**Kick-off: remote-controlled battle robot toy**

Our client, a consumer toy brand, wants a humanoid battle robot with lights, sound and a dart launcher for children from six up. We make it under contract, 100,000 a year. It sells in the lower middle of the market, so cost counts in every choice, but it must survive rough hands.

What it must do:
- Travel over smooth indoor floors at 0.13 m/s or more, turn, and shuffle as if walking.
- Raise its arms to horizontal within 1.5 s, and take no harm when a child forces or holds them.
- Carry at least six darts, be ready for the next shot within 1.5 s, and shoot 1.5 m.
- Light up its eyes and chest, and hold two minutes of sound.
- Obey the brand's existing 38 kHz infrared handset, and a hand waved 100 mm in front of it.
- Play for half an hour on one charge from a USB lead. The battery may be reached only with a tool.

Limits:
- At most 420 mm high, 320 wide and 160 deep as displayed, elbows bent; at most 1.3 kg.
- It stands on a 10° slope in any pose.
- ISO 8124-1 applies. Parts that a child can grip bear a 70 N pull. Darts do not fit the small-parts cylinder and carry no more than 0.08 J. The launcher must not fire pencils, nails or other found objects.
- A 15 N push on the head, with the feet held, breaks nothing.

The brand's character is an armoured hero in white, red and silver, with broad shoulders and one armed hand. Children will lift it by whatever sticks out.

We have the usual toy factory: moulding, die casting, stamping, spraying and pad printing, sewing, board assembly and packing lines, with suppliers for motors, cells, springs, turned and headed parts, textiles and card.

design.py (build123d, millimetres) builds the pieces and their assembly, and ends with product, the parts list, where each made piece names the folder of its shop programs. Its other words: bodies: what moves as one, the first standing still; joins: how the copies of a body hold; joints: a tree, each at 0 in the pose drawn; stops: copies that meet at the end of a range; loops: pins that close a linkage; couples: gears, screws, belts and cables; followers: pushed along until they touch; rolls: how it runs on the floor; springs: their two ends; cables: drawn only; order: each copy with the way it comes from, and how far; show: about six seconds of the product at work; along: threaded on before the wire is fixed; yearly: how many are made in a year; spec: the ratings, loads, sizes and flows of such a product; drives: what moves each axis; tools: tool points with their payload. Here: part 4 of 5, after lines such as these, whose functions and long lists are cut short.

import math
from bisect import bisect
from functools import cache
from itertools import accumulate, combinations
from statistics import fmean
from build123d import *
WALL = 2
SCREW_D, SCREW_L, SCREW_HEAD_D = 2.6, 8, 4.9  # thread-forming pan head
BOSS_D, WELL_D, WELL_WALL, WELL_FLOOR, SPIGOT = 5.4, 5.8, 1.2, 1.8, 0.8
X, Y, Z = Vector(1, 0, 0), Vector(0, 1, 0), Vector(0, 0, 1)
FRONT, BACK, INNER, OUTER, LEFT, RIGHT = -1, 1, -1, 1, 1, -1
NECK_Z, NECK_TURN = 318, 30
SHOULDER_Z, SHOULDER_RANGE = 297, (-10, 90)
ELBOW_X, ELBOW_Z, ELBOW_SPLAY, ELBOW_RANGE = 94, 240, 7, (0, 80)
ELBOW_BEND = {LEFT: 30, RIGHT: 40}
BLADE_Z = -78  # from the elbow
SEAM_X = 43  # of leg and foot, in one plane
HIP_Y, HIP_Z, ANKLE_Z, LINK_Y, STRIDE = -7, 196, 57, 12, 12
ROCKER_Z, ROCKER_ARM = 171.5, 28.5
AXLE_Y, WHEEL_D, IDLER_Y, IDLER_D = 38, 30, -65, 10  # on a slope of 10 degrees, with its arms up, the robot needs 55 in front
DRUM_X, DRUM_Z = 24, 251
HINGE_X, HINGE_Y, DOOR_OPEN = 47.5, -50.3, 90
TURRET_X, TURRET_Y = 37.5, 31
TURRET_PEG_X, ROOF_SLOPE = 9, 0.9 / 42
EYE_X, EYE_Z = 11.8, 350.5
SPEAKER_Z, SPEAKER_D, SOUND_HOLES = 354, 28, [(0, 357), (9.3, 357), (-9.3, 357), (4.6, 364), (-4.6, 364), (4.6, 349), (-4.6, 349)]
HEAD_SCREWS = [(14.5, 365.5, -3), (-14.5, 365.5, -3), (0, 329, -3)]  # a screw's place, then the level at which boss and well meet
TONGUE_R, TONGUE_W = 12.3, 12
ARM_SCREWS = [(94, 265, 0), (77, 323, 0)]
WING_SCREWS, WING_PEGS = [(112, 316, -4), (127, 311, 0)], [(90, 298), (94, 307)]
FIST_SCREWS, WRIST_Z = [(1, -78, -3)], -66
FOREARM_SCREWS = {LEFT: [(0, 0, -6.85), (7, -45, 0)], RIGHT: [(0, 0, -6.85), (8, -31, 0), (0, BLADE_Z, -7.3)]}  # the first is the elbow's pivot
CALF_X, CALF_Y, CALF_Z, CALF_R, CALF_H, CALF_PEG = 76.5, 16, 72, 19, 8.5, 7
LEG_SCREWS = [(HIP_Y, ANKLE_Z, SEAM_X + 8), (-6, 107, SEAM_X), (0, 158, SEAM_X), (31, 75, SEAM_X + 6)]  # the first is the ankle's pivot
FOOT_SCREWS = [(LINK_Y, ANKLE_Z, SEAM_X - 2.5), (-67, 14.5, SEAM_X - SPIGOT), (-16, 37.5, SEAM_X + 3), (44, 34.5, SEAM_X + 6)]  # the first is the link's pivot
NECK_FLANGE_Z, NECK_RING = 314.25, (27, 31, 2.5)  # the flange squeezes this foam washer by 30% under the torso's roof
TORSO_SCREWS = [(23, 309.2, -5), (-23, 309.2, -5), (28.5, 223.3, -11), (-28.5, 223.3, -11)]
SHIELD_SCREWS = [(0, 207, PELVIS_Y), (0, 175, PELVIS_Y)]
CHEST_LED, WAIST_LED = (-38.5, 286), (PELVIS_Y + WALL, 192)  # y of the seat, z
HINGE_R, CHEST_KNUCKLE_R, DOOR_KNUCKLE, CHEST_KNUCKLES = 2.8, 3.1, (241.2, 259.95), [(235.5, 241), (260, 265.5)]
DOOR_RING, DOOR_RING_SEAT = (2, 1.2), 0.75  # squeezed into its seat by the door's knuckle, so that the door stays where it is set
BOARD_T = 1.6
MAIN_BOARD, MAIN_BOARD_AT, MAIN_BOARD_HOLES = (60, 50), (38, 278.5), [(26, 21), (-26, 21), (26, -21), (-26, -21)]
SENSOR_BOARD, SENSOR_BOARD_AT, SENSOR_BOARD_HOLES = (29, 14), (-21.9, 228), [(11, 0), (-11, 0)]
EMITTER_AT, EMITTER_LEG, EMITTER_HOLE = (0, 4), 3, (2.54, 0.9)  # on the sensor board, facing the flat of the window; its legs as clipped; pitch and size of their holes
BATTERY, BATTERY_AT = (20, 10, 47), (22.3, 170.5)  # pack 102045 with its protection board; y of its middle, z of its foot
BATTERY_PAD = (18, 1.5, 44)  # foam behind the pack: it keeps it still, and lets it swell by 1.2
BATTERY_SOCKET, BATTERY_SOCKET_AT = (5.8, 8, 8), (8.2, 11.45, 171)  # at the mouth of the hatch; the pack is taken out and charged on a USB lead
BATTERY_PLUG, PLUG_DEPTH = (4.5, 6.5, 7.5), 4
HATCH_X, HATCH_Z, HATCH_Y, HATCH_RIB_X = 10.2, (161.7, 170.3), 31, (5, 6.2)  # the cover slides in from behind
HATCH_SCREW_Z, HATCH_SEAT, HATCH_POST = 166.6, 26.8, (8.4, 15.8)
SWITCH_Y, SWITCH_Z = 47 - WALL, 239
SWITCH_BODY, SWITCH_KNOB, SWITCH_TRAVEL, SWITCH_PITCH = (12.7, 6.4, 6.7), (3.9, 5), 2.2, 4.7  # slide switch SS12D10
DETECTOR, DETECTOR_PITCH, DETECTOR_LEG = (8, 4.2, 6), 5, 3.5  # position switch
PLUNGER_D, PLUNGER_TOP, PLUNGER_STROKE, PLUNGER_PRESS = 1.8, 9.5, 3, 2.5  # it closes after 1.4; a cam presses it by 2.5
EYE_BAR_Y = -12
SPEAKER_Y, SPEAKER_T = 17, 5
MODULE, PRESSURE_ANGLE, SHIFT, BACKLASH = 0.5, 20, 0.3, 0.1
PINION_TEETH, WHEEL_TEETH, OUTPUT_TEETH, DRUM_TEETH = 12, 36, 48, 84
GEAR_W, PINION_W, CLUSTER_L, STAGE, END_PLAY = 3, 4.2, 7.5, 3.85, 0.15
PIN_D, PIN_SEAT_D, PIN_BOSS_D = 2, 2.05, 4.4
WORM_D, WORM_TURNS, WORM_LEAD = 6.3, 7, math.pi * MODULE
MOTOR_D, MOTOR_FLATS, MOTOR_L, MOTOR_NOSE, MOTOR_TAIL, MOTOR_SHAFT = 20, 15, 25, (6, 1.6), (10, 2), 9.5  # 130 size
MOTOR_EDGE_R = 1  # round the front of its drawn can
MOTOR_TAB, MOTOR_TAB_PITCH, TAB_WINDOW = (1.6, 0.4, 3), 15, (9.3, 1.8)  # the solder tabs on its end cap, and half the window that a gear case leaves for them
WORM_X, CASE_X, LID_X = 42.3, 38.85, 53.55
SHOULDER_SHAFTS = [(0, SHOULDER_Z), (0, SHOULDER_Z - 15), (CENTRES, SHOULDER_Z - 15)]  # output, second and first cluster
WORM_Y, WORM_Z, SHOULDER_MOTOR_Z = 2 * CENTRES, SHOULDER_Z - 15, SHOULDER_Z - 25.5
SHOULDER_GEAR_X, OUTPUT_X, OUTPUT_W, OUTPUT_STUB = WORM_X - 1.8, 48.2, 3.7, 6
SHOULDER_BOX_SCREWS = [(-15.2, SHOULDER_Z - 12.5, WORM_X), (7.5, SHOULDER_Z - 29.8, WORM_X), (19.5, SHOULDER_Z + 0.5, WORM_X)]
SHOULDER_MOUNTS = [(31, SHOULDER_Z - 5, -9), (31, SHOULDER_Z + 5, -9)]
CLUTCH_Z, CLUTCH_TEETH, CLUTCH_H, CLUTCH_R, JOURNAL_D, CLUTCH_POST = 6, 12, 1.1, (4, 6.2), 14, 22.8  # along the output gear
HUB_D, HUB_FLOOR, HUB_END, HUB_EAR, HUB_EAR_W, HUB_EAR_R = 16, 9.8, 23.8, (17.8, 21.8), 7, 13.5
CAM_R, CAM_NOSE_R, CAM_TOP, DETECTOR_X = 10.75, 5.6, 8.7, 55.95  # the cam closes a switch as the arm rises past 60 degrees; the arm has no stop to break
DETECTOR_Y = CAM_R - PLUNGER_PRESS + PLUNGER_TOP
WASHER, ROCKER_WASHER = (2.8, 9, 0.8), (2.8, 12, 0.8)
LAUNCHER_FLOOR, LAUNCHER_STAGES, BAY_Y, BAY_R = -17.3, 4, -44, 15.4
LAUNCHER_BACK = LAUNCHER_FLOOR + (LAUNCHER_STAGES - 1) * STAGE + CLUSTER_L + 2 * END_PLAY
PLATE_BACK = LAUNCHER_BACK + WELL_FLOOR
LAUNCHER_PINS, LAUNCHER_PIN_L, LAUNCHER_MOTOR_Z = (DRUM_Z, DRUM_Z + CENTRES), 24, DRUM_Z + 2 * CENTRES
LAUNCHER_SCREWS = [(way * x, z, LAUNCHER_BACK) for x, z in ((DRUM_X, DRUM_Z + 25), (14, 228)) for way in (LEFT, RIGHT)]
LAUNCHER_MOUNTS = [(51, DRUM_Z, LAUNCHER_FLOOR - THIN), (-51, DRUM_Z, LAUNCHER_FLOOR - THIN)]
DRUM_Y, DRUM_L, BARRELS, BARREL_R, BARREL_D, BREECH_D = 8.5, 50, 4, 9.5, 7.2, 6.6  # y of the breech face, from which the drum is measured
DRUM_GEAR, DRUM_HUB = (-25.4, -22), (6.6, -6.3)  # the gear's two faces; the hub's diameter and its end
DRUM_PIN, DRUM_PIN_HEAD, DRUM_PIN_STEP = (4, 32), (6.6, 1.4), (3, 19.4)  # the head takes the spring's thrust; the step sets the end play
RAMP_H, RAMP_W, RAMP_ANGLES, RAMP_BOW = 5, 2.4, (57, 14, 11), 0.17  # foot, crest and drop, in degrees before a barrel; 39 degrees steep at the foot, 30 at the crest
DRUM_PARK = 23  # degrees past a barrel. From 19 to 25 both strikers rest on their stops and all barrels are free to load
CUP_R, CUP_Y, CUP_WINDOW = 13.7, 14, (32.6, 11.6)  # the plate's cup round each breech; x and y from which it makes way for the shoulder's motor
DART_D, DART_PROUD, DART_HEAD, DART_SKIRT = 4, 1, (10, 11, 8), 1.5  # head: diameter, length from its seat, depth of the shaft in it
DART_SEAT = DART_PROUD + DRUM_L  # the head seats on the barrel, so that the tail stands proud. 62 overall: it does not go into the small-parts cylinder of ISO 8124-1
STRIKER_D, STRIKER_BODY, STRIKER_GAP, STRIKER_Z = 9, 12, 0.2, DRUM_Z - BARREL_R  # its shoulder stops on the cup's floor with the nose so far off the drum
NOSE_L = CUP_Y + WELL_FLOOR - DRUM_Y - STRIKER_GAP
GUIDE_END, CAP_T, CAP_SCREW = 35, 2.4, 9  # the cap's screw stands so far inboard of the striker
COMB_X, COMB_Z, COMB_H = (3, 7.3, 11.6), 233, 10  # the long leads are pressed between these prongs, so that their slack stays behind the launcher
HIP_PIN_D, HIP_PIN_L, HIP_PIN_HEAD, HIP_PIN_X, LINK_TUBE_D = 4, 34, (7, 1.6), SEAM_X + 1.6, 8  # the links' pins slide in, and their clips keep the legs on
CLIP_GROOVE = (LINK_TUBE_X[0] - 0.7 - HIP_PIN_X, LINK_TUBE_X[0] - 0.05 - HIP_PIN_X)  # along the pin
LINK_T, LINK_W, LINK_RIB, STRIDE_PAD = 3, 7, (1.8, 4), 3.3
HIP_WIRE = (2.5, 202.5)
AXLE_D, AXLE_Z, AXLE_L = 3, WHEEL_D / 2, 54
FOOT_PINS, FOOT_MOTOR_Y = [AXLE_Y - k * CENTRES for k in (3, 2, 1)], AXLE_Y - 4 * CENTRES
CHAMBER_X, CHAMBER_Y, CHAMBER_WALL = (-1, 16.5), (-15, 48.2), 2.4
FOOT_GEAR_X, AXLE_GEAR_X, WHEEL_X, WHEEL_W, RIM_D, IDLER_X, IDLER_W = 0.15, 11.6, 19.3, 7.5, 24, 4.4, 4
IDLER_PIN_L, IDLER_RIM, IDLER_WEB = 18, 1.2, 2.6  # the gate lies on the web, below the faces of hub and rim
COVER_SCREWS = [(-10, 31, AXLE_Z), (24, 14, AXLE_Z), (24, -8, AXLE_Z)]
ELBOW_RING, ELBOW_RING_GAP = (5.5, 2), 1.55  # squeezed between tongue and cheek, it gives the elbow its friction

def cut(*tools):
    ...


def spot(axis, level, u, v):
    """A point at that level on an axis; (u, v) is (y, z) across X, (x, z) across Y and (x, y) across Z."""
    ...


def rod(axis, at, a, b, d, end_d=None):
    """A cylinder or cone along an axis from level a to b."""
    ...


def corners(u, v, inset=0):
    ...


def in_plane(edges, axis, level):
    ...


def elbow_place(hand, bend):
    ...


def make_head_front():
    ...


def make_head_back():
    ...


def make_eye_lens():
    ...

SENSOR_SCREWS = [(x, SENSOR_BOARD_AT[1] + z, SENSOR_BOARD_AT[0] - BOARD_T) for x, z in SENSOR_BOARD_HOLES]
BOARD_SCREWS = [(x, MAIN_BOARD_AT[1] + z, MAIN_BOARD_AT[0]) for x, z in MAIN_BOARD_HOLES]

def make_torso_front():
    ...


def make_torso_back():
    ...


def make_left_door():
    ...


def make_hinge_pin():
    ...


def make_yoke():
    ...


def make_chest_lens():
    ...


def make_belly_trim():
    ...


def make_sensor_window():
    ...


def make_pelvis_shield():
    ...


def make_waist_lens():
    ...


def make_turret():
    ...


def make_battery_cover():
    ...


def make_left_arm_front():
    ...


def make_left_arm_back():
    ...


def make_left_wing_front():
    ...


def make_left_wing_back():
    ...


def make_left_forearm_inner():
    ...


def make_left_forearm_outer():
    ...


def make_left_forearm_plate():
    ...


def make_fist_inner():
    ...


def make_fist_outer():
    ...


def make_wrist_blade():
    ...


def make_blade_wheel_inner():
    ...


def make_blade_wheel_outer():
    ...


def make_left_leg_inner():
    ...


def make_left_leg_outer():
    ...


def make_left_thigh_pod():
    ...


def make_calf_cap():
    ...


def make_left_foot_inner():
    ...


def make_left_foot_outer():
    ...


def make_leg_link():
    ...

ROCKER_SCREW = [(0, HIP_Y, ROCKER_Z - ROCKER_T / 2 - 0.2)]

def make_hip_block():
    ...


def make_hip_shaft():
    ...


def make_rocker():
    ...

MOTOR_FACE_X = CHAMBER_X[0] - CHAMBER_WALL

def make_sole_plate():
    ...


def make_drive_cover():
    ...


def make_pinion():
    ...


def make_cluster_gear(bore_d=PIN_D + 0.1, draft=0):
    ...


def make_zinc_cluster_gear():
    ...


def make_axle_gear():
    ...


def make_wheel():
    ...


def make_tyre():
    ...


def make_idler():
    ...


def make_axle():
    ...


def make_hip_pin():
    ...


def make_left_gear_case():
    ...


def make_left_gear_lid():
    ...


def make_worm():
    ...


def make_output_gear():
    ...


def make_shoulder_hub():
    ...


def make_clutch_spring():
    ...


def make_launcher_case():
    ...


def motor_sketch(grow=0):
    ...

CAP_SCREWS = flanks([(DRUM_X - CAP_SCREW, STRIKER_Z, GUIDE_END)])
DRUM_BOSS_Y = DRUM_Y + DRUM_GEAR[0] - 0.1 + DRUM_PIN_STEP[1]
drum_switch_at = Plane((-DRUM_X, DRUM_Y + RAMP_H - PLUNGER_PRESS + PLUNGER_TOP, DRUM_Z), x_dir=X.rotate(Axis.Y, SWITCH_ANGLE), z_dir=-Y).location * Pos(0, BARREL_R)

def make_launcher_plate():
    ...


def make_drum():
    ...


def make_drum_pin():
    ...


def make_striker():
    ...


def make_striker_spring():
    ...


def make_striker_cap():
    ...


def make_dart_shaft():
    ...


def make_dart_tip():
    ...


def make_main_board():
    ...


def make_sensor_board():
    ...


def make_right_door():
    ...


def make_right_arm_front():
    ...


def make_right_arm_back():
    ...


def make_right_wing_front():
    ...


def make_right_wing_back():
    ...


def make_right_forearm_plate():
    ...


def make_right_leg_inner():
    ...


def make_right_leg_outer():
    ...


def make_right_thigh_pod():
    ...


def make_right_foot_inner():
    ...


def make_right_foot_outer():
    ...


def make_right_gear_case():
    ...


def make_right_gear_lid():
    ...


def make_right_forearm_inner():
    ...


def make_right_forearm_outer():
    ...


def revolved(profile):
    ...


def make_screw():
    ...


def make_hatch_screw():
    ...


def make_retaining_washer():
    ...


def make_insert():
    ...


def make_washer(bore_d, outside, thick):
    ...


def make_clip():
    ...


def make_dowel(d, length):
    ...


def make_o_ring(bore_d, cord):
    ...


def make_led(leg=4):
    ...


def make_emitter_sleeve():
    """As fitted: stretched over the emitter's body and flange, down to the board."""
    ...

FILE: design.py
def make_motor():
    with BuildPart() as part:
        extrude(motor_sketch(), amount=-MOTOR_L)
        fillet(in_plane(part.edges(), Z, 0), MOTOR_EDGE_R)
        add([rod(Z, (0, 0), 0, MOTOR_NOSE[1], MOTOR_NOSE[0]), rod(Z, (0, 0), -MOTOR_L, -MOTOR_L - MOTOR_TAIL[1], MOTOR_TAIL[0])])
        with Locations((MOTOR_TAB_PITCH / 2, 0, -MOTOR_L), (-MOTOR_TAB_PITCH / 2, 0, -MOTOR_L)):
            Box(*MOTOR_TAB, align=(Align.CENTER, Align.CENTER, Align.MAX))
        cut(rod(Z, (0, 0), -MOTOR_L + 1, MOTOR_SHAFT, PIN_D + 0.06))
    return part.part


def make_motor_shaft():
    with BuildPart() as part:
        add(rod(Z, (0, 0), -MOTOR_L + 1.1, MOTOR_SHAFT, PIN_D))
    return part.part


def make_speaker():
    r = SPEAKER_D / 2
    return revolved([(0, -SPEAKER_T), (7, -SPEAKER_T), (7, -3), (r, -2), (r, 0), (r - 1.5, 0), (4, -1.2), (0, -0.6)])


def make_battery():
    with BuildPart() as part:
        Box(*BATTERY, align=(Align.CENTER, Align.CENTER, Align.MIN))
        fillet(part.edges().filter_by(Axis.Z), 2)
    return part.part


def make_battery_plug():
    with BuildPart() as part:
        Box(*BATTERY_PLUG, align=(Align.CENTER, Align.CENTER, Align.MAX))
    return part.part


def make_battery_socket():
    with BuildPart() as part:
        Box(*BATTERY_SOCKET, align=(Align.CENTER, Align.CENTER, Align.MIN))
        Box(BATTERY_PLUG[0] + 0.1, BATTERY_PLUG[1] + 0.1, PLUG_DEPTH, align=(Align.CENTER, Align.CENTER, Align.MIN), mode=Mode.SUBTRACT)
    return part.part


def make_battery_pad():
    with BuildPart() as part:
        Box(*BATTERY_PAD, align=(Align.CENTER, Align.MIN, Align.MIN))
    return part.part


def make_neck_ring():
    return revolved(corners((NECK_RING[0] / 2, NECK_RING[1] / 2), (0, NECK_RING[2])))


def make_detector():
    with BuildPart() as part:
        Box(*DETECTOR, align=(Align.CENTER, Align.CENTER, Align.MIN))
        with GridLocations(DETECTOR_PITCH, 0, 2, 1):
            Box(0.5, 0.8, DETECTOR_LEG, align=(Align.CENTER, Align.CENTER, Align.MAX))
        cut(rod(Z, (0, 0), 0.5, PLUNGER_TOP, PLUNGER_D + 0.1))
    return part.part


def make_plunger():
    with BuildPart() as part:
        add(rod(Z, (0, 0), 0.5 + PLUNGER_STROKE, PLUNGER_TOP, PLUNGER_D))
        fillet(part.edges().sort_by(Axis.Z)[-1], PLUNGER_D / 2 - 0.1)
    return part.part


def make_switch():
    width, depth, height = SWITCH_BODY
    with BuildPart() as part:
        Box(width, height, depth, align=(Align.CENTER, Align.CENTER, Align.MAX))
        with Locations(*((k * SWITCH_PITCH, 0, -depth) for k in (-1, 0, 1))):
            Box(0.8, 1.3, 4, align=(Align.CENTER, Align.CENTER, Align.MAX))
        Box(SWITCH_KNOB[0] + SWITCH_TRAVEL, SWITCH_KNOB[0] + 0.1, 2, align=(Align.CENTER, Align.CENTER, Align.MAX), mode=Mode.SUBTRACT)
    return part.part


def make_switch_knob():
    with BuildPart() as part:
        with Locations((0, 0, -1.95)):
            Box(SWITCH_KNOB[0], SWITCH_KNOB[0], SWITCH_KNOB[1] + 1.95, align=(Align.CENTER, Align.CENTER, Align.MIN))
    return part.part


# ======================================================================== Where the copies stand
HANDS = {"left": LEFT, "right": RIGHT}


def on(origin, z_dir=Z, x_dir=None):
    return Plane(origin, x_dir=x_dir or (Y if Vector(z_dir).X else X), z_dir=z_dir)


def handed(hand, v):
    """A point or direction of the left side, on either side."""
    return Vector(hand * Vector(v).X, Vector(v).Y, Vector(v).Z)


def driven(axis, side, screws, seat=WELL_FLOOR, hand=LEFT, frame=Location()):
    """Screws whose heads lie so far from where boss and well meet."""
    return [frame * on(handed(hand, spot(axis, level + side * seat, *at)), handed(hand, axis * side)).location for *at, level in screws]


def square_to(axis, v):
    return (v - axis * v.dot(axis)).normalized()


def meshed(mate, mate_teeth, origin, z_dir, teeth):
    """The place of a gear, turned so that its teeth stand in the gaps of its mate's."""
    n = mate.z_dir
    toward = square_to(n, Vector(origin) - mate.origin)
    off = math.degrees(math.atan2(toward.cross(mate.x_dir).dot(n), toward.dot(mate.x_dir)))
    return on(origin, z_dir, (-toward).rotate(Axis((0, 0, 0), n), (180 - off * mate_teeth) / teeth))


def train(output, output_teeth, origins, z_dir):
    """Clusters from the output gear back toward the motor."""
    gears = []
    for origin in origins:
        gears.append(meshed(*((gears[-1], WHEEL_TEETH) if gears else (output, output_teeth)), origin, z_dir, PINION_TEETH))
    return gears


def worm_on(wheel, origin):
    """The place of an upright worm, its thread in a gap of the wheel that lies in front of it."""
    off = math.atan2(Y.cross(wheel.x_dir).dot(wheel.z_dir), Y.dot(wheel.x_dir)) + math.pi / WHEEL_TEETH
    crest = wheel.origin.Z + wheel.z_dir.cross(Y).Z * off * MODULE * WHEEL_TEETH / 2 - origin.Z
    return on(origin, Z, (-Y).rotate(Axis.Z, -360 * crest / WORM_LEAD))


forearm_at = {h: elbow_place(h, ELBOW_BEND[h]) for h in HANDS.values()}
foot_at = {h: Pos(h * SEAM_X, 0, 0) for h in HANDS.values()}
output_at = {h: on((h * OUTPUT_X, 0, SHOULDER_Z), X * h, Z) for h in HANDS.values()}
shoulder_gears = {h: train(output_at[h], OUTPUT_TEETH, [(h * (SHOULDER_GEAR_X + k * STAGE), *at) for k, at in zip((1, 0), SHOULDER_SHAFTS[1:])], X * h) for h in HANDS.values()}
axle_gear_at = {h: on((h * SEAM_X + AXLE_GEAR_X, AXLE_Y, AXLE_Z), X) for h in HANDS.values()}
foot_gears = {h: train(axle_gear_at[h], WHEEL_TEETH, [(h * SEAM_X + FOOT_GEAR_X + k * STAGE, FOOT_PINS[k], AXLE_Z) for k in (2, 1, 0)], X) for h in HANDS.values()}
drum_at = {h: on((h * DRUM_X, DRUM_Y, DRUM_Z), Y, X.rotate(Axis.Y, DRUM_PARK)) for h in HANDS.values()}
launcher_gears = train(drum_at[LEFT], DRUM_TEETH, [(0, LAUNCHER_BACK - END_PLAY - k * STAGE, LAUNCHER_PINS[1 - k % 2]) for k in reversed(range(LAUNCHER_STAGES))], -Y)
striker_at = {h: on((h * DRUM_X, DRUM_Y + STRIKER_GAP, STRIKER_Z), Y) for h in HANDS.values()}
dart_at = [drum_at[h].location * Rot(0, 0, 360 * k / BARRELS) * on((BARREL_R, 0, DART_PROUD), -Z).location for h in HANDS.values() for k in range(BARRELS)]
blade_at = forearm_at[RIGHT] * Pos(0, 0, BLADE_Z)
roof_z = NECK_Z - TURRET_Y * ROOF_SLOPE
roof_tilt = Rot(-math.degrees(math.atan(ROOF_SLOPE)), 0, 0)
main_board_at = on((0, *MAIN_BOARD_AT), -Y)
sensor_board_at = on((0, *SENSOR_BOARD_AT), -Y)
emitter_at = sensor_board_at.location * Pos(*EMITTER_AT, BOARD_T)
switch_at = on((0, SWITCH_Y, SWITCH_Z), Y)
socket_at = Vector(BATTERY_SOCKET_AT)
DETECTORS = ["left arm switch", "right arm switch", "drum switch"]
detector_at = [*(on((h * DETECTOR_X, DETECTOR_Y, SHOULDER_Z), -Y, Z) for h in HANDS.values()), Plane(drum_switch_at)]

# Each drive's copies are numbered in this order: left shoulder, right shoulder, left foot, right foot, launcher.
DRIVES = ["left shoulder", "right shoulder", "left foot", "right foot", "launcher"]
motor_at = [*(on((h * WORM_X, WORM_Y, SHOULDER_MOTOR_Z), Z, Y) for h in HANDS.values()), *(on((h * SEAM_X + MOTOR_FACE_X, FOOT_MOTOR_Y, AXLE_Z), X) for h in HANDS.values()), on((0, PLATE_BACK, LAUNCHER_MOTOR_Z), -Y)]
gears_at = dict(zip(DRIVES, [*shoulder_gears.values(), *foot_gears.values(), launcher_gears]))
zinc_gears_at = {drive: [] if "foot" in drive else places[:1] for drive, places in gears_at.items()}
acetal_gears_at = {drive: places[len(zinc_gears_at[drive]):] for drive, places in gears_at.items()}
worm_at = [worm_on(shoulder_gears[h][-1], Vector(h * WORM_X, WORM_Y, SHOULDER_MOTOR_Z + 3)) for h in HANDS.values()]
pinion_at = [meshed(gears_at[d][-1], WHEEL_TEETH, m.origin + m.z_dir * lead, m.z_dir, PINION_TEETH) for d, m, lead in zip(DRIVES[2:], motor_at[2:], (3.2, 3.2, 1.95))]
short_pins_at = [on((h * ((CASE_X + LID_X) / 2 - 8), *at), X * h) for h in HANDS.values() for at in SHOULDER_SHAFTS[1:]]
gear_pins_at = [on((h * SEAM_X + sum(CHAMBER_X) / 2 - 10, y, AXLE_Z), X) for h in HANDS.values() for y in reversed(FOOT_PINS)]
long_pins_at = [on((0, PLATE_BACK + 0.5, z), -Y) for z in LAUNCHER_PINS]
leds_at = [*(on((h * EYE_X, EYE_BAR_Y + WELL_FLOOR + 1, EYE_Z), -Y).location for h in HANDS.values()), *(on((0, y + 1, z), -Y).location for y, z in (CHEST_LED, WAIST_LED)),
           *(Pos(h * TURRET_X, TURRET_Y, roof_z) * roof_tilt * Pos(0, 0, -WALL - 1) for h in HANDS.values())]

screws_at = {
    "torso": driven(Y, BACK, TORSO_SCREWS), "head": driven(Y, BACK, HEAD_SCREWS), "eyes": driven(Y, BACK, [(0, EYE_Z, EYE_BAR_Y)]),
    "shield": driven(Y, BACK, SHIELD_SCREWS, WALL), "sensor": driven(Y, BACK, SENSOR_SCREWS, BOARD_T), "board": driven(Y, FRONT, BOARD_SCREWS, BOARD_T),
    "launcher": driven(Y, BACK, LAUNCHER_SCREWS), "launcher mount": driven(Y, BACK, LAUNCHER_MOUNTS), "caps": driven(Y, BACK, CAP_SCREWS, CAP_T), "rocker": driven(Z, -1, ROCKER_SCREW, ROCKER_WASHER[2]),
    "fist": driven(X, INNER, FIST_SCREWS, frame=forearm_at[LEFT]),
    **{f"{name} {what}": places for name, h in HANDS.items() for what, places in {
        "arm": driven(Y, BACK, ARM_SCREWS, hand=h), "wing": driven(Y, BACK, WING_SCREWS, hand=h), "forearm": driven(X, INNER, FOREARM_SCREWS[h], hand=h, frame=forearm_at[h]),
        "clutch": driven(X, OUTER, [(0, SHOULDER_Z, OUTPUT_X + CLUTCH_POST)], WASHER[2], h), "lid": driven(X, OUTER, SHOULDER_BOX_SCREWS, hand=h), "mount": driven(Y, BACK, SHOULDER_MOUNTS, hand=h),
        "leg": driven(X, INNER, LEG_SCREWS, hand=h), "foot": driven(X, INNER, FOOT_SCREWS, hand=h), "cover": driven(Z, 1, COVER_SCREWS, frame=foot_at[h])}.items()}}

if __name__ == "__main__":
    screw, motor, shaft, cluster, led, washer = make_screw(), make_motor(), make_motor_shaft(), make_cluster_gear(), make_led(), make_washer(*WASHER)
    short_pin, gear_pin, long_pin, idler_pin = (make_dowel(PIN_D, length) for length in (16, 20, LAUNCHER_PIN_L, IDLER_PIN_L))
    elbow_ring, detector, plunger, sides = make_o_ring(*ELBOW_RING), make_detector(), make_plunger(), list(HANDS.values())
    wheels_at = [on((h * SEAM_X + way * WHEEL_X, AXLE_Y, AXLE_Z), X * way).location for h in sides for way in (1, -1)]
    assembly = Compound(children=[
        Location() * make_torso_front(),  # Torso front-1
        Location() * make_torso_back(),  # Torso back-1
        Location() * make_left_door(),  # Left door-1
        Location() * make_right_door(),  # Right door-1
        *[Pos(h * HINGE_X, HINGE_Y, CHEST_KNUCKLES[1][1]) * make_hinge_pin() for h in sides],  # Hinge pin
        *[Pos(h * HINGE_X, HINGE_Y, DOOR_KNUCKLE[0] - 0.4 * DOOR_RING[1]) * make_o_ring(*DOOR_RING) for h in sides],  # Door ring
        Location() * make_yoke(),  # Yoke-1
        Location() * make_chest_lens(),  # Chest lens-1
        Location() * make_belly_trim(),  # Belly trim-1
        Location() * make_sensor_window(),  # Sensor window-1
        Location() * make_pelvis_shield(),  # Pelvis shield-1
        Location() * make_waist_lens(),  # Waist lens-1
        *[Pos(h * TURRET_X, TURRET_Y, roof_z) * roof_tilt * make_turret() for h in sides],  # Turret
        Location() * make_battery_cover(),  # Battery cover-1
        on((0, HATCH_SEAT, HATCH_SCREW_Z), Y).location * make_hatch_screw(),  # Hatch screw-1
        on((0, HATCH_SEAT - WELL_FLOOR, HATCH_SCREW_Z), -Y).location * make_retaining_washer(),  # Retaining washer-1
        on((0, HATCH_POST[1], HATCH_SCREW_Z), Y).location * make_insert(),  # Insert-1
        Pos(0, *BATTERY_AT) * make_battery(),  # Battery-1
        Pos(socket_at + Z * PLUG_DEPTH) * make_battery_plug(),  # Battery plug-1
        Pos(socket_at) * make_battery_socket(),  # Battery socket-1
        Pos(0, BATTERY_AT[0] + BATTERY[1] / 2 + 0.1, BATTERY_AT[1] + 2) * make_battery_pad(),  # Battery pad-1
        main_board_at.location * make_main_board(),  # Main board-1
        sensor_board_at.location * make_sensor_board(),  # Sensor board-1
        emitter_at * make_led(EMITTER_LEG),  # Emitter-1
        emitter_at * make_emitter_sleeve(),  # Emitter sleeve-1
        switch_at.location * make_switch(),  # Power switch-1
        switch_at.location * Pos(-SWITCH_TRAVEL / 2, 0, 0) * make_switch_knob(),  # Switch knob-1
        *[place.location * detector for place in detector_at],  # Position switch
        *[place.location * plunger for place in detector_at],  # Plunger
        *[place * led for place in leds_at],  # LED
        Location() * make_head_front(),  # Head front-1
        Location() * make_head_back(),  # Head back-1
        Location() * make_eye_lens(),  # Eye lens-1
        on((0, SPEAKER_Y, SPEAKER_Z), Y).location * make_speaker(),  # Speaker-1
        Pos(0, 0, NECK_FLANGE_Z - 0.4) * make_neck_ring(),  # Neck ring-1
        Location() * make_left_arm_front(),  # Left arm front-1
        Location() * make_left_arm_back(),  # Left arm back-1
        Location() * make_right_arm_front(),  # Right arm front-1
        Location() * make_right_arm_back(),  # Right arm back-1
        Location() * make_left_wing_front(),  # Left wing front-1
        Location() * make_left_wing_back(),  # Left wing back-1
        Location() * make_right_wing_front(),  # Right wing front-1
        Location() * make_right_wing_back(),  # Right wing back-1
        forearm_at[LEFT] * make_left_forearm_inner(),  # Left forearm inner-1
        forearm_at[LEFT] * make_left_forearm_outer(),  # Left forearm outer-1
        forearm_at[LEFT] * make_left_forearm_plate(),  # Left forearm plate-1
        forearm_at[RIGHT] * make_right_forearm_inner(),  # Right forearm inner-1
        forearm_at[RIGHT] * make_right_forearm_outer(),  # Right forearm outer-1
        forearm_at[RIGHT] * make_right_forearm_plate(),  # Right forearm plate-1
        *[forearm_at[h] * on((h * (TONGUE_W + ELBOW_RING_GAP) / 2, 0, 0), X).location * elbow_ring for h in sides],  # Elbow ring
        forearm_at[LEFT] * make_fist_inner(),  # Fist inner-1
        forearm_at[LEFT] * make_fist_outer(),  # Fist outer-1
        forearm_at[LEFT] * make_wrist_blade(),  # Wrist blade-1
        blade_at * make_blade_wheel_inner(),  # Blade wheel A-1
        blade_at * make_blade_wheel_outer(),  # Blade wheel B-1
        Location() * make_left_gear_case(),  # Left gear case-1
        Location() * make_left_gear_lid(),  # Left gear lid-1
        Location() * make_right_gear_case(),  # Right gear case-1
        Location() * make_right_gear_lid(),  # Right gear lid-1
        *[output_at[h].location * make_output_gear() for h in sides],  # Output gear
        *[output_at[h].location * make_shoulder_hub() for h in sides],  # Shoulder hub
        *[output_at[h].location * Pos(0, 0, HUB_FLOOR) * make_clutch_spring() for h in sides],  # Clutch spring
        *[place.location * motor for place in motor_at],  # Motor
        *[place.location * shaft for place in motor_at],  # Motor shaft
        *[place.location * make_worm() for place in worm_at],  # Worm
        *[place.location * make_pinion() for place in pinion_at],  # Pinion
        *[place.location * cluster for places in acetal_gears_at.values() for place in places],  # Cluster gear
        *[place.location * make_zinc_cluster_gear() for places in zinc_gears_at.values() for place in places],  # Zinc cluster gear
        *[place.location * short_pin for place in short_pins_at],  # Short gear pin
        *[place.location * gear_pin for place in gear_pins_at],  # Gear pin
        *[place.location * long_pin for place in long_pins_at],  # Long gear pin
        Location() * make_launcher_case(),  # Launcher case-1
        Location() * make_launcher_plate(),  # Launcher plate-1
        *[drum_at[h].location * make_drum() for h in sides],  # Drum
        *[on((h * DRUM_X, DRUM_BOSS_Y - DRUM_PIN_STEP[1], DRUM_Z), -Y).location * make_drum_pin() for h in sides],  # Drum pin
        *[striker_at[h].location * make_striker() for h in sides],  # Striker
        *[striker_at[h].location * Pos(0, 0, NOSE_L + WALL) * make_striker_spring() for h in sides],  # Striker spring
        *[on((h * DRUM_X, GUIDE_END, STRIKER_Z), Y, X * -h).location * make_striker_cap() for h in sides],  # Striker cap
        *[place * make_dart_shaft() for place in dart_at],  # Dart shaft
        *[place * Pos(0, 0, DART_SEAT) * make_dart_tip() for place in dart_at],  # Dart tip
        Location() * make_hip_block(),  # Hip block-1
        Pos(0, HIP_Y, ROCKER_Z) * make_rocker(),  # Rocker-1
        driven(Z, -1, ROCKER_SCREW, 0)[0] * make_washer(*ROCKER_WASHER),  # Rocker washer-1
        on((0, HIP_Y, HIP_Z), X).location * make_hip_shaft(),  # Hip shaft-1
        *[on((h * HIP_PIN_X, LINK_Y, HIP_Z), X * h).location * make_hip_pin() for h in sides],  # Hip pin
        *[on((h * (HIP_PIN_X + CLIP_GROOVE[0] + 0.025), LINK_Y, HIP_Z), X * h, -Z).location * make_clip() for h in sides],  # Hip clip
        Location() * make_left_leg_inner(),  # Left leg inner-1
        Location() * make_left_leg_outer(),  # Left leg outer-1
        Location() * make_right_leg_inner(),  # Right leg inner-1
        Location() * make_right_leg_outer(),  # Right leg outer-1
        Location() * make_left_thigh_pod(),  # Left thigh pod-1
        Location() * make_right_thigh_pod(),  # Right thigh pod-1
        *[on((h * CALF_X, CALF_Y, CALF_Z), X * h).location * make_calf_cap() for h in sides],  # Calf cap
        *[on((h * (SEAM_X - LINK_T / 2), LINK_Y, ANKLE_Z), X * h, Z).location * make_leg_link() for h in sides],  # Leg link
        Location() * make_left_foot_inner(),  # Left foot inner-1
        Location() * make_left_foot_outer(),  # Left foot outer-1
        Location() * make_right_foot_inner(),  # Right foot inner-1
        Location() * make_right_foot_outer(),  # Right foot outer-1
        *[foot_at[h] * make_sole_plate() for h in sides],  # Sole plate
        *[foot_at[h] * make_drive_cover() for h in sides],  # Drive cover
        *[on((h * SEAM_X, AXLE_Y, AXLE_Z), X).location * make_axle() for h in sides],  # Axle
        *[axle_gear_at[h].location * make_axle_gear() for h in sides],  # Axle gear
        *[place * make_wheel() for place in wheels_at],  # Wheel
        *[place * make_tyre() for place in wheels_at],  # Tyre
        *[on((h * SEAM_X + way * (IDLER_X - IDLER_W), IDLER_Y, IDLER_D / 2), X * way).location * make_idler() for h in sides for way in (1, -1)],  # Idler
        *[on((h * SEAM_X - IDLER_PIN_L / 2, IDLER_Y, IDLER_D / 2), X).location * idler_pin for h in sides],  # Idler pin
        *[output_at[h].location * Pos(0, 0, CLUTCH_POST) * washer for h in sides],  # Washer
        *[place * screw for places in screws_at.values() for place in places],  # Screw
    ])


# ======================================================================== The product
def numbered(piece, groups):
    """The names of a piece's copies, group by group."""
    return {key: [f"{piece}-{end - len(places) + k + 1}" for k in range(len(places))] for (key, places), end in zip(groups.items(), accumulate(map(len, groups.values())))}


def moulded(names, material, finish):
    return {name: {"folder": name.lower().replace(" ", "_"), "material": material, "finish": finish} for name in names}


def each_side(*names):
    return [f"{side} {name}" for side in ("Left", "Right") for name in names]


def put(copies, way=None, travel=40, **more):
    return {"put": [copies] if isinstance(copies, str) else list(copies), **({"from": list(way), "travel": travel} if way is not None else {}), **more}


def group(name, *steps):
    return {"group": name, "steps": list(steps)}


def hinge(name, on_body, moves, at, axis, limits=None, **more):
    return {"name": name, "type": "hinge", "on": on_body, "moves": moves, "at": list(at), "axis": list(axis), **({"range": list(limits)} if limits else {}), **more}


def way_of(place, direction):
    return (place * Pos(direction)).position - place.position


screw_names, zinc_gears, acetal_gears = numbered("Screw", screws_at), numbered("Zinc cluster gear", zinc_gears_at), numbered("Cluster gear", acetal_gears_at)
gear_names = {drive: zinc_gears[drive] + acetal_gears[drive] for drive in DRIVES}


def screwed(key, travel=70):
    return put(screw_names[key], way_of(screws_at[key][0], Z), travel)


WHITE, RED, SILVER, BLACK, BLUE, ACETAL = "#eeeeee plastic", "#dc2a1e plastic", "silver paint", "black plastic", "clear #12a5e0 plastic", "acetal (POM)"
MOTOR = "130 size DC motor 3.7 V 0.9 W, 8000 rpm at 1 mN m, 1.3 A stalled, with knurled shaft, rear solder tabs and 100 nF capacitor in its end cap"
SWITCH, POSITION_SWITCH = "slide switch SS12D10 3 A", "detector switch 8 x 4.2 x 6, 3 mm stroke, 30 V 0.1 A"
PACK = "lithium polymer battery pack 102045 3.7 V 900 mAh with protection circuit, thermistor and 3 A plug"
pieces = {
    **moulded(["Torso front", "Torso back", "Head front", "Head back", "Battery cover", "Hip block", "Leg link", "Wheel",
               *each_side("door", "arm front", "arm back", "wing front", "wing back", "forearm inner", "forearm outer", "leg inner", "leg outer", "foot inner", "foot outer")], "ABS", WHITE),
    **moulded(["Yoke", "Calf cap", *each_side("thigh pod", "forearm plate")], "ABS", RED),
    **moulded(["Belly trim", "Pelvis shield", "Fist inner", "Fist outer", "Wrist blade", "Blade wheel A", "Blade wheel B"], "ABS", SILVER),
    **moulded(["Sole plate", "Drive cover", "Launcher case", "Launcher plate", "Striker cap", *each_side("gear case", "gear lid")], "ABS", BLACK),
    **moulded(["Chest lens", "Waist lens", "Turret", "Eye lens"], "PC", BLUE),
    **moulded(["Sensor window"], "PC", "#1a0608 plastic"),
    **moulded(["Pinion", "Worm", "Cluster gear", "Axle gear", "Output gear", "Shoulder hub", "Rocker"], ACETAL, "white plastic"), **moulded(["Idler", "Drum"], ACETAL, BLACK),
    **moulded(["Striker"], "PA6", "white plastic"), **moulded(["Zinc cluster gear"], "zinc", "zinc"),
    **moulded(["Tyre"], "TPE", "black rubber"), **moulded(["Dart tip"], "TPE", RED), **moulded(["Dart shaft"], "PP", BLACK),
    **moulded(["Axle", "Hip pin", "Drum pin", "Hinge pin"], "cold-heading steel C10C", "zinc steel"), **moulded(["Hip shaft"], "steel C45", "zinc steel"),
    **moulded(["Clutch spring", "Striker spring"], "spring steel", "steel"),
    **moulded(["Main board", "Sensor board"], "FR4", "green plastic"),
    "Screw": {"bought": f"TAPPING {SCREW_D}x{SCREW_L}"},
    "Hatch screw": {"bought": "ISO7045 M2.5x16"}, "Insert": {"bought": "INSERT M2.5x4"}, "Hip clip": {"bought": "DIN6799 3.2", "flexible": True},
    "Retaining washer": {"bought": "nylon retaining washer for M2.5, 4.5 x 0.5", "material": "PA6", "finish": "white plastic", "grams": 0.01},
    "Washer": {"bought": "wide washer 2.8 x 9 x 0.8", "material": "steel", "finish": "zinc steel", "grams": 0.36},
    "Rocker washer": {"bought": "wide washer 2.8 x 12 x 0.8", "material": "steel", "finish": "zinc steel", "grams": 0.67},
    "Short gear pin": {"bought": "ISO2338 2x16"}, "Gear pin": {"bought": "ISO2338 2x20"}, "Long gear pin": {"bought": "ISO2338 2x24"}, "Idler pin": {"bought": "ISO2338 2x18"},
    "Neck ring": {"bought": "foam washer 27 x 31 x 2.5", "material": "foam", "finish": "black rubber", "grams": 0.1}, "Elbow ring": {"bought": "ORING 5.5x2"}, "Door ring": {"bought": "ORING 2x1.2"}, "LED": {"bought": "LED 3"},
    "Emitter": {"bought": "infrared LED 3 mm 940 nm, 40 degree beam, 20 mA", "finish": "clear", "grams": 0.1},
    "Emitter sleeve": {"bought": "black silicone sleeving 2.5 x 3.5", "material": "silicone", "finish": "black rubber", "grams": 0.1},
    "Motor": {"bought": MOTOR, "material": "steel", "finish": "zinc steel", "grams": 16}, "Motor shaft": {"bought": MOTOR, "material": "steel", "finish": "steel", "grams": 0.8},
    "Speaker": {"bought": "speaker 28 mm 8 ohm 0.5 W", "material": "steel", "finish": BLACK, "grams": 6},
    "Battery": {"bought": PACK, "finish": "blue plastic", "grams": 19}, "Battery plug": {"bought": PACK, "finish": RED, "grams": 0.3},
    "Battery socket": {"bought": "2-way wire-to-wire socket 3 A, 5.8 x 8 x 8", "finish": RED, "grams": 0.3},
    "Battery pad": {"bought": "self-adhesive foam pad 18 x 44 x 1.5", "material": "foam", "finish": "black rubber", "grams": 0.1},
    "Position switch": {"bought": POSITION_SWITCH, "finish": BLACK, "grams": 0.3}, "Plunger": {"bought": POSITION_SWITCH, "finish": "white plastic", "grams": 0.02},
    "Power switch": {"bought": SWITCH, "finish": BLACK, "grams": 1.4}, "Switch knob": {"bought": SWITCH, "finish": RED, "grams": 0.1},
}

bodies = {"torso": ["Torso front-1"], "head": ["Head front-1", "Head back-1", "Eye lens-1", "Speaker-1", "Neck ring-1", "LED-1", "LED-2", *screw_names["head"], *screw_names["eyes"]],
          "blade wheel": ["Blade wheel A-1", "Blade wheel B-1"], "rocker": ["Rocker-1"], "switch knob": ["Switch knob-1"]}
joints = [hinge("neck", "torso", "head", (0, 0, NECK_Z), Z, (-NECK_TURN, NECK_TURN), holds_by=["Neck ring-1", "Torso front-1"]),
          hinge("rocker", "torso", "rocker", (0, HIP_Y, ROCKER_Z), Z, (-11, 11)),
          {"name": "power", "type": "slide", "on": "torso", "moves": "switch knob", "at": [0, SWITCH_Y, SWITCH_Z], "axis": [1, 0, 0], "range": [0, SWITCH_TRAVEL], "holds_by": ["Switch knob-1", "Power switch-1"]}]
joins = [*([f"{name}-1", "Torso front-1", "glue"] for name in ("Yoke", "Chest lens", "Belly trim", "Sensor window")), ["Waist lens-1", "Pelvis shield-1", "glue"], ["Speaker-1", "Head back-1", "glue"], ["Power switch-1", "Torso back-1", "glue"],
         *([f"LED-{k + 1}", holder, "glue"] for k, holder in enumerate(["Eye lens-1"] * 2 + ["Torso front-1"] * 2 + ["Torso back-1"] * 2)),
         ["Emitter-1", "Sensor board-1", "solder"], ["Emitter sleeve-1", "Emitter-1", "press"],
         ["Wrist blade-1", "Fist outer-1", "glue"], ["Blade wheel A-1", "Blade wheel B-1", "glue"], ["Motor-5", "Launcher plate-1", "press"],
         ["Insert-1", "Hip block-1", "press"],  # set hot
         ["Battery socket-1", "Hip block-1", "glue"], ["Battery pad-1", "Torso back-1", "glue"], *([f"Tyre-{k}", f"Wheel-{k}", "press"] for k in range(1, 5)), *([f"Wheel-{k}", f"Axle-{(k + 1) // 2}", "press"] for k in range(1, 5))]
stops = [{"joint": "neck", "at": way * NECK_TURN, "between": ["Head back-1", "Torso front-1"]} for way in (1, -1)]
loops, couples, followers, springs, drives = [], [], [], [], []

for k, (name, h) in enumerate(HANDS.items(), 1):
    side, elbow = name.title(), forearm_at[h]
    own = lambda *names: [f"{side} {n}-1" for n in names]
    bodies |= {f"{name} arm": [*own("arm front", "arm back", "wing front", "wing back"), f"Shoulder hub-{k}", f"Output gear-{k}", f"Clutch spring-{k}", f"Washer-{k}", *(s for w in ("arm", "wing", "clutch") for s in screw_names[f"{name} {w}"])],
               f"{name} forearm": [*own("forearm inner", "forearm outer", "forearm plate"), f"Elbow ring-{k}", *screw_names[f"{name} forearm"], *(["Fist inner-1", "Fist outer-1", "Wrist blade-1", *screw_names["fist"]] if h == LEFT else [])],
               f"{name} leg": [*own("leg inner", "leg outer", "thigh pod"), f"Calf cap-{k}", *screw_names[f"{name} leg"]], f"{name} link": [f"Leg link-{k}"],
               f"{name} foot": [*own("foot inner", "foot outer"), f"Sole plate-{k}", f"Drive cover-{k}", f"Motor-{k + 2}", f"Idler pin-{k}", *(f"Gear pin-{3 * k - i}" for i in range(3)), *screw_names[f"{name} foot"], *screw_names[f"{name} cover"]],
               f"{name} wheels": [f"Axle-{k}", f"Axle gear-{k}", *(f"{piece}-{2 * k - i}" for piece in ("Wheel", "Tyre") for i in (0, 1))], **{f"idler {2 * k - i}": [f"Idler-{2 * k - i}"] for i in (1, 0)},
               f"{name} door": own("door"), f"{name} drum": [f"Drum-{k}"], f"{name} striker": [f"Striker-{k}"]}
    joints += [hinge(f"{name} shoulder", "torso", f"{name} arm", (h * 60, 0, SHOULDER_Z), -X, SHOULDER_RANGE),
               hinge(f"{name} elbow", f"{name} arm", f"{name} forearm", elbow.position, way_of(elbow, -X), [a - ELBOW_BEND[h] for a in ELBOW_RANGE], holds_by=[f"Elbow ring-{k}", f"{side} arm front-1"]),
               hinge(f"{name} hip", "torso", f"{name} leg", (h * 35, HIP_Y, HIP_Z), -X, (-STRIDE, STRIDE), holds_by="load"),  # the wheels push the legs to and fro
               hinge(f"{name} ankle", f"{name} leg", f"{name} foot", (h * SEAM_X, HIP_Y, ANKLE_Z), X, (-STRIDE, STRIDE)),
               hinge(f"{name} link", "torso", f"{name} link", (h * SEAM_X, LINK_Y, HIP_Z), -X, (-STRIDE, STRIDE)),
               hinge(f"{name} wheels", f"{name} foot", f"{name} wheels", (h * SEAM_X, AXLE_Y, AXLE_Z), X),
               *(hinge(f"idler {2 * k - i}", f"{name} foot", f"idler {2 * k - i}", (h * SEAM_X + way * (IDLER_X - IDLER_W / 2), IDLER_Y, IDLER_D / 2), X) for i, way in ((1, 1), (0, -1))),
               hinge(f"{name} door", "torso", f"{name} door", (h * HINGE_X, HINGE_Y, DRUM_Z), Z * h, (0, DOOR_OPEN), holds_by=[f"Door ring-{k}", f"{side} door-1"]),
               hinge(f"{name} drum", "torso", f"{name} drum", (h * DRUM_X, DRUM_Y + DRUM_HUB[1] - 10, DRUM_Z), Y),
               {"name": f"{name} striker", "type": "slide", "on": "torso", "moves": f"{name} striker", "at": [h * DRUM_X, CUP_Y + 8, STRIKER_Z], "axis": [0, 1, 0], "range": [0, RAMP_H - STRIKER_GAP]}]
    joins += [[f"Turret-{k}", "Torso back-1", "glue"], [f"Hinge pin-{k}", "Torso front-1", "press"], [*own("forearm plate", "forearm outer"), "glue"], [*own("thigh pod", "leg outer"), "glue"], [f"Calf cap-{k}", *own("leg outer"), "glue"],
              [f"Axle gear-{k}", f"Axle-{k}", "press"], [f"Drum pin-{k}", "Launcher plate-1", "press"], [f"Hip clip-{k}", f"Hip pin-{k}", "snap"]]
    stops += [{"joint": f"{name} door", "at": a, "between": [*own("door"), "Torso front-1"]} for a in (0, DOOR_OPEN)]
    stops += [{"joint": f"{name} elbow", "at": -ELBOW_BEND[h], "between": own("arm back", "forearm outer")}]
    stops += [{"joint": f"{name} hip", "at": a, "between": [*own("leg inner"), f"Hip pin-{k}"]} for a in (-STRIDE, STRIDE)]
    stops += [{"joint": f"{name} striker", "at": 0, "between": [f"Striker-{k}", "Launcher plate-1"]}]
    loops += [{"between": [f"{name} link", f"{name} foot"], "at": [h * SEAM_X, LINK_Y, ANKLE_Z], "axis": [1, 0, 0]},
              {"between": [f"{name} leg", "rocker"], "type": "slot", "at": [h * ROCKER_ARM, HIP_Y, ROCKER_Z], "axis": [h * ROCKER_ARM, 0, ROCKER_Z - HIP_Z], "along": [h * (HIP_Z - ROCKER_Z), 0, ROCKER_ARM]}]  # the ball draws in as it sinks in its slot
    followers += [{"joint": f"{name} striker", "between": [f"Striker-{k}", f"Drum-{k}"], "toward": -1}]
    springs += [{"copy": f"Striker spring-{k}", "from": [f"{name} striker", list(striker_at[h].origin + Y * (NOSE_L + WALL))], "to": ["torso", [h * DRUM_X, GUIDE_END, STRIKER_Z]]}]
    drives += [{"joint": f"{name} shoulder", "by": [f"Motor-{k}", f"Motor shaft-{k}"], "rated": 0.15, "peak": 0.2, "speed": 90},  # the peak is what the clutch passes
               {"joint": f"{name} wheels", "by": [f"Motor-{k + 2}", f"Motor shaft-{k + 2}"], "rated": 0.05, "peak": 0.11, "speed": 590}]  # stalled, behind its fuse; the tyres slip at 0.035
joints.append(hinge("blade wheel", "right forearm", "blade wheel", blade_at.position, way_of(blade_at, X)))
# 1 mN m x 567 x 0.59 is rated; the cut-off at 0.75 A sets the peak. Cocking both strikers takes 0.34 N m at most with greased ramps, for half of each turn.
drives.append({"joint": "left drum", "by": ["Motor-5", "Motor shaft-5"], "rated": 0.33, "peak": 0.55, "speed": 85})

for k, (name, place, seat, cam) in enumerate(zip(DETECTORS, detector_at, ("Torso back-1", "Torso back-1", "Launcher plate-1"), ("Shoulder hub-1", "Shoulder hub-2", "Drum-2")), 1):
    bodies[name] = [f"Plunger-{k}"]
    joins.append([f"Position switch-{k}", seat, "glue"])
    joints.append({"name": name, "type": "slide", "on": "torso", "moves": name, "at": list(place.origin + place.z_dir * DETECTOR[2]), "axis": list(-place.z_dir), "range": [0, PLUNGER_STROKE]})
    followers.append({"joint": name, "between": [f"Plunger-{k}", cam], "toward": -1})

# The gear trains, from each driven axis back to its motor
outputs = [("left shoulder", "Output gear-1", OUTPUT_TEETH, "torso", -X), ("right shoulder", "Output gear-2", OUTPUT_TEETH, "torso", -X),
           ("left wheels", "Axle gear-1", WHEEL_TEETH, "left foot", X), ("right wheels", "Axle gear-2", WHEEL_TEETH, "right foot", X), ("left drum", "Drum-1", DRUM_TEETH, "torso", Y)]
for k, (drive, (joint, gear, teeth, carrier, axis)) in enumerate(zip(DRIVES, outputs), 1):
    for stage, (copy, place) in enumerate(zip(gear_names[drive], gears_at[drive]), 1):
        name = f"{drive} gear {stage}"
        bodies[name] = [copy]
        joints.append(hinge(name, carrier, name, place.origin + place.z_dir * CLUSTER_L / 2, axis))
        couples.append({"follows": name, "drive": joint, "ratio": -teeth / PINION_TEETH, "between": [copy, gear]})
        joint, gear, teeth = name, copy, WHEEL_TEETH
    name, first = f"{drive} rotor", f"Worm-{k}" if k < 3 else f"Pinion-{k - 2}"
    bodies[name] = [f"Motor shaft-{k}", first]
    joins.append([first, f"Motor shaft-{k}", "press"])
    joints.append(hinge(name, carrier, name, motor_at[k - 1].origin, Z if k < 3 else axis))
    couples.append({"follows": name, "drive": joint, "ratio": WHEEL_TEETH if k < 3 else -WHEEL_TEETH / PINION_TEETH, "between": [first, gear]})
couples.append({"follows": "right drum", "drive": "launcher gear 1", "ratio": -PINION_TEETH / DRUM_TEETH, "between": ["Drum-2", gear_names["launcher"][0]]})

for k, place in enumerate(dart_at, 1):
    name = "left" if k <= BARRELS else "right"
    bodies[f"dart {k}"] = [f"Dart shaft-{k}", f"Dart tip-{k}"]
    joins.append([f"Dart tip-{k}", f"Dart shaft-{k}", "overmould"])
    joints.append({"name": f"dart {k}", "type": "slide", "on": f"{name} drum", "moves": f"dart {k}", "at": list((place * Pos(0, 0, 10)).position), "axis": [0, -1, 0], "range": [0, 120], "loose": True, "after": {f"{name} door": DOOR_OPEN}})

# Supply: one rail, 3.7 V from the protected pack, through its plug (3 A), the slide switch (3 A) and a 2 A resettable fuse; 0.9 A in play, 2.6 A for some seconds if three motors are held.
# On the main board four MOSFET bridges (4 A) drive the foot and shoulder motors, and a half bridge drives and brakes the launcher's: 0.25 to 0.5 A each, by a pair of 26 AWG.
# Each motor has a resettable fuse of its own (holds 0.35 A, trips from 0.7), which cuts off the 1 A of a stall. The controller also reads the launcher's current, and stops it at 0.75 A.
# A voice chip with 170 s of sound drives the speaker through a fifth bridge.
# The controller switches the six LEDs (5 to 8 mA each), reads the three position switches (a pair each) on one analogue pin, and reaches the sensor board by four cores. The slide switch cuts everything.
# No plug fits a socket of another kind: the launcher's, which carries the supply, is a series of its own. The five motor leads differ in colour. The leads are soldered to their parts beforehand, and plugged in by hand.
# They are cut 60 mm longer than they are drawn, so that the back can be laid aside; the comb keeps that slack behind the launcher
WIRE_D, PITCHES = 1, {"XH": 2.5, "EH": 2.5, "PH": 2, "Micro-Latch": 2, "ZH": 1.5, "PicoBlade": 1.25}
SOCKETS = {"left turret": (25.5, 12.5, "ZH"), "left shoulder": (25.5, 4, "PH"), "left foot": (25.5, -4, "PH"), "launcher": (25.5, -12, "Micro-Latch"),
           "right turret": (-25.5, 12.5, "ZH"), "right shoulder": (-25.5, 4, "PH"), "right foot": (-25.5, -4, "PH"), "waist": (-25.5, -12, "ZH"),
           "right arm switch": (-18.5, 21, "PicoBlade"), "speaker": (-10.5, 21, "ZH"), "eyes": (0, 21, "ZH"), "chest": (10.5, 21, "ZH"), "left arm switch": (18.5, 21, "PicoBlade"),
           "drum switch": (-18.5, -21, "PicoBlade"), "switch": (-10.5, -20.5, "EH"), "sensor": (0, -21, "ZH"), "battery": (11, -20, "XH")}
MOTOR_COLOURS = dict(zip(DRIVES, ("yellow", "green", "red", "blue", "grey")))


def cores(points, start_row, end_row, colours):
    """The cores of one lead, side by side through points (body, place, direction). The rows lead from one terminal to the next at its two ends."""
    ways = [Vector(way).normalized() for _, _, way in points]
    rows = [square_to(ways[0], start_row) * (WIRE_D + 0.05)]
    for a, b in zip(ways, ways[1:]):  # the lead bends without twisting
        rows.append(rows[-1] - (a + b) * (rows[-1].dot(b) / (1 + a.dot(b))))
    rows = [start_row, *rows[1:-1], end_row * math.copysign(1, end_row.dot(rows[-1]))]
    return [{"d": WIRE_D, "finish": f"{colour} plastic", "through": [[body, list(Vector(at) + row * (k - (len(colours) - 1) / 2)), list(way)] for (body, at, _), way, row in zip(points, ways, rows)]}
            for k, colour in enumerate(colours)]


def lead(socket, terminals, *points, colours=None):
    """A lead from its socket on the main board."""
    x, y, family = SOCKETS[socket]
    return cores([("torso", main_board_at.from_local_coords((x, y, BOARD_T)), -Y), *points], (Z if abs(x) > 20 else X) * PITCHES[family], terminals, colours or (MOTOR_COLOURS[socket], "black"))


def comb(gap):
    """The way of a lead down through a gap of the comb, counted from the middle."""
    x = math.copysign(fmean(COMB_X[abs(gap) - 1:abs(gap) + 1]), gap) if gap else 0
    return [("torso", (0.8 * x, 20, DRUM_Z), (0, -0.6, -1)), ("torso", (x, PLATE_BACK + 0.7 * COMB_H, COMB_Z), (0, -0.2, -1))]


def on_side(h, name, points):
    return [(body if body == "torso" else f"{name} {body}", handed(h, at), handed(h, way)) for body, at, way in points]

motor_tail = [m.origin - m.z_dir * (MOTOR_L + MOTOR_TAB[2]) for m in motor_at]
detector_tail, sense = [place.origin - place.z_dir * DETECTOR_LEG for place in detector_at], ("orange", "black")
led_tail, led_legs, lamp = [(place * Pos(0, 0, -4)).position for place in leds_at], X * 2.5, ("white", "blue")
supply, supply_legs = ("red", "black"), X * 2
cables = [*lead("launcher", X * MOTOR_TAB_PITCH, ("torso", (18, 24, 272), (-0.4, -0.2, 1)), ("torso", (15, 25, 288), (-0.5, 0.2, 1)), ("torso", (6, 28, 293), (-1, 0.3, -0.2)), ("torso", motor_tail[4], -Z)),
          *lead("speaker", X * 4, ("torso", (-9, 14, 300), -Y), ("torso", (-7.5, 4, 311), Z), ("head", (-7.5, 3, 334), Z), ("head", (-3, SPEAKER_Y - SPEAKER_T, SPEAKER_Z - 3), (0, 1, 0.5)), colours=("yellow", "green")),
          *lead("eyes", led_legs, ("torso", (4, 14, 300), -Y), ("torso", (7.5, 4, 311), Z), ("head", (7.5, 4, 334), Z), ("head", led_tail[0], -Y), colours=lamp),
          *cores([("head", led_tail[0], (-0.5, 1, 0)), ("head", (0, 1, EYE_Z), -X), ("head", led_tail[1], (-0.5, -1, 0))], led_legs, led_legs, lamp),
          *lead("chest", led_legs, ("torso", (8, 10, 293), (-0.2, -1, -0.2)), ("torso", led_tail[2], -Y), colours=lamp),
          *lead("waist", led_legs, ("torso", (-15, 27, 264), (1, -0.3, -0.4)), *comb(-1), ("torso", (-3, 0, 216), (0.1, -1, -0.8)), ("torso", (0, -13.8, 204), (0, -0.3, -1)), ("torso", led_tail[3], -Z), colours=lamp),
          *lead("sensor", X * 3.6, *comb(0), ("torso", (0, 0, 222.5), -Y), ("torso", (0, SENSOR_BOARD_AT[0], SENSOR_BOARD_AT[1] - 5), -Y), colours=("red", "yellow", "white", "black")),
          *lead("battery", supply_legs, *comb(1), ("torso", (7.8, 8.5, 203), -Z), ("torso", socket_at + Vector(0, -2, BATTERY_SOCKET[2]), -Z), colours=supply),
          *cores([("torso", (socket_at.X, BATTERY_AT[0], BATTERY_AT[1]), -Z), ("torso", (socket_at.X, HATCH_POST[1], HATCH_Z[0] + 2.2), -Y), ("torso", socket_at + Z * (PLUG_DEPTH - BATTERY_PLUG[2]), Z)], supply_legs, supply_legs, supply),
          *lead("switch", X * SWITCH_PITCH, ("torso", (-7, 25.5, 250), (0.4, -0.1, -1)), ("torso", (-SWITCH_PITCH / 2, SWITCH_Y - SWITCH_BODY[1] - 4, SWITCH_Z), Y), colours=("red", "red")),
          *lead("drum switch", detector_at[2].x_dir * DETECTOR_PITCH, ("torso", detector_tail[2], -Y), colours=sense)]
for k, (name, h) in enumerate(HANDS.items()):
    cables += [*lead(f"{name} turret", led_legs, *on_side(h, name, [("torso", (31, 28, 298), (0.7, 0, 0.7))]), ("torso", led_tail[4 + k], Z), colours=lamp),
               *lead(f"{name} arm switch", Z * DETECTOR_PITCH, *on_side(h, name, [("torso", (23, 25, 296), (1, -0.4, -0.3)), ("torso", (36, 26, 294), X), ("torso", (46, 26, 296), (1, -0.2, 0.1))]),
                     ("torso", detector_tail[k], (h, -0.5, 0)), colours=sense),
               *lead(f"{name} shoulder", Y * MOTOR_TAB_PITCH, *on_side(h, name, [("torso", (31, 26, 274), -Z), ("torso", (31.8, 24, 243), -Z), ("torso", (36.5, 24, 235), X)]), ("torso", motor_tail[k], Z)),
               *lead(f"{name} foot", Y * MOTOR_TAB_PITCH,
                     *on_side(h, name, [("torso", (15, 27.5, 268), (-1, -0.3, -0.8)), *comb(2), ("torso", (12, 5, 212), (0.2, -0.3, -1)), ("torso", (22, *HIP_WIRE), X), ("leg", (28, *HIP_WIRE), X),
                                        ("leg", (35, 3, 194), -Z), ("leg", (36, 9, 162), -Z), ("leg", (37, 9, 122), -Z), ("leg", (39, 20, 90), (0.1, 0.2, -1)), ("foot", (SEAM_X, 23, 62), -Z), ("foot", (SEAM_X, 21, 46), (0, -0.4, -1))]),
                     (f"{name} foot", (h * SEAM_X - 11, 0, 32), (-1, -1, -0.2)), (f"{name} foot", (h * SEAM_X - 26, FOOT_MOTOR_Y + 1, 28.5), (-1, 0, -0.3)), (f"{name} foot", motor_tail[2 + k], -Z))]

# Gears, pins, clutches and ramps are greased as they go in.
order = [group(f"{drive} motor", put([f"Motor-{k}", f"Motor shaft-{k}"]), put(bodies[f"{drive} rotor"][1], motor_at[k - 1].z_dir, 20)) for k, drive in enumerate(DRIVES[:4], 1)]
order += [group(f"dart {k}", put(f"Dart shaft-{k}"), put(f"Dart tip-{k}", -Y, 15)) for k in range(1, 2 * BARRELS + 1)]  # the tip is moulded on
order += [group("fist", put("Fist outer-1"), put("Fist inner-1", way_of(forearm_at[LEFT], -X)), screwed("fist"), put("Wrist blade-1", way_of(forearm_at[LEFT], X))),
          group("blade wheel", put("Blade wheel A-1"), put("Blade wheel B-1", way_of(blade_at, X)))]
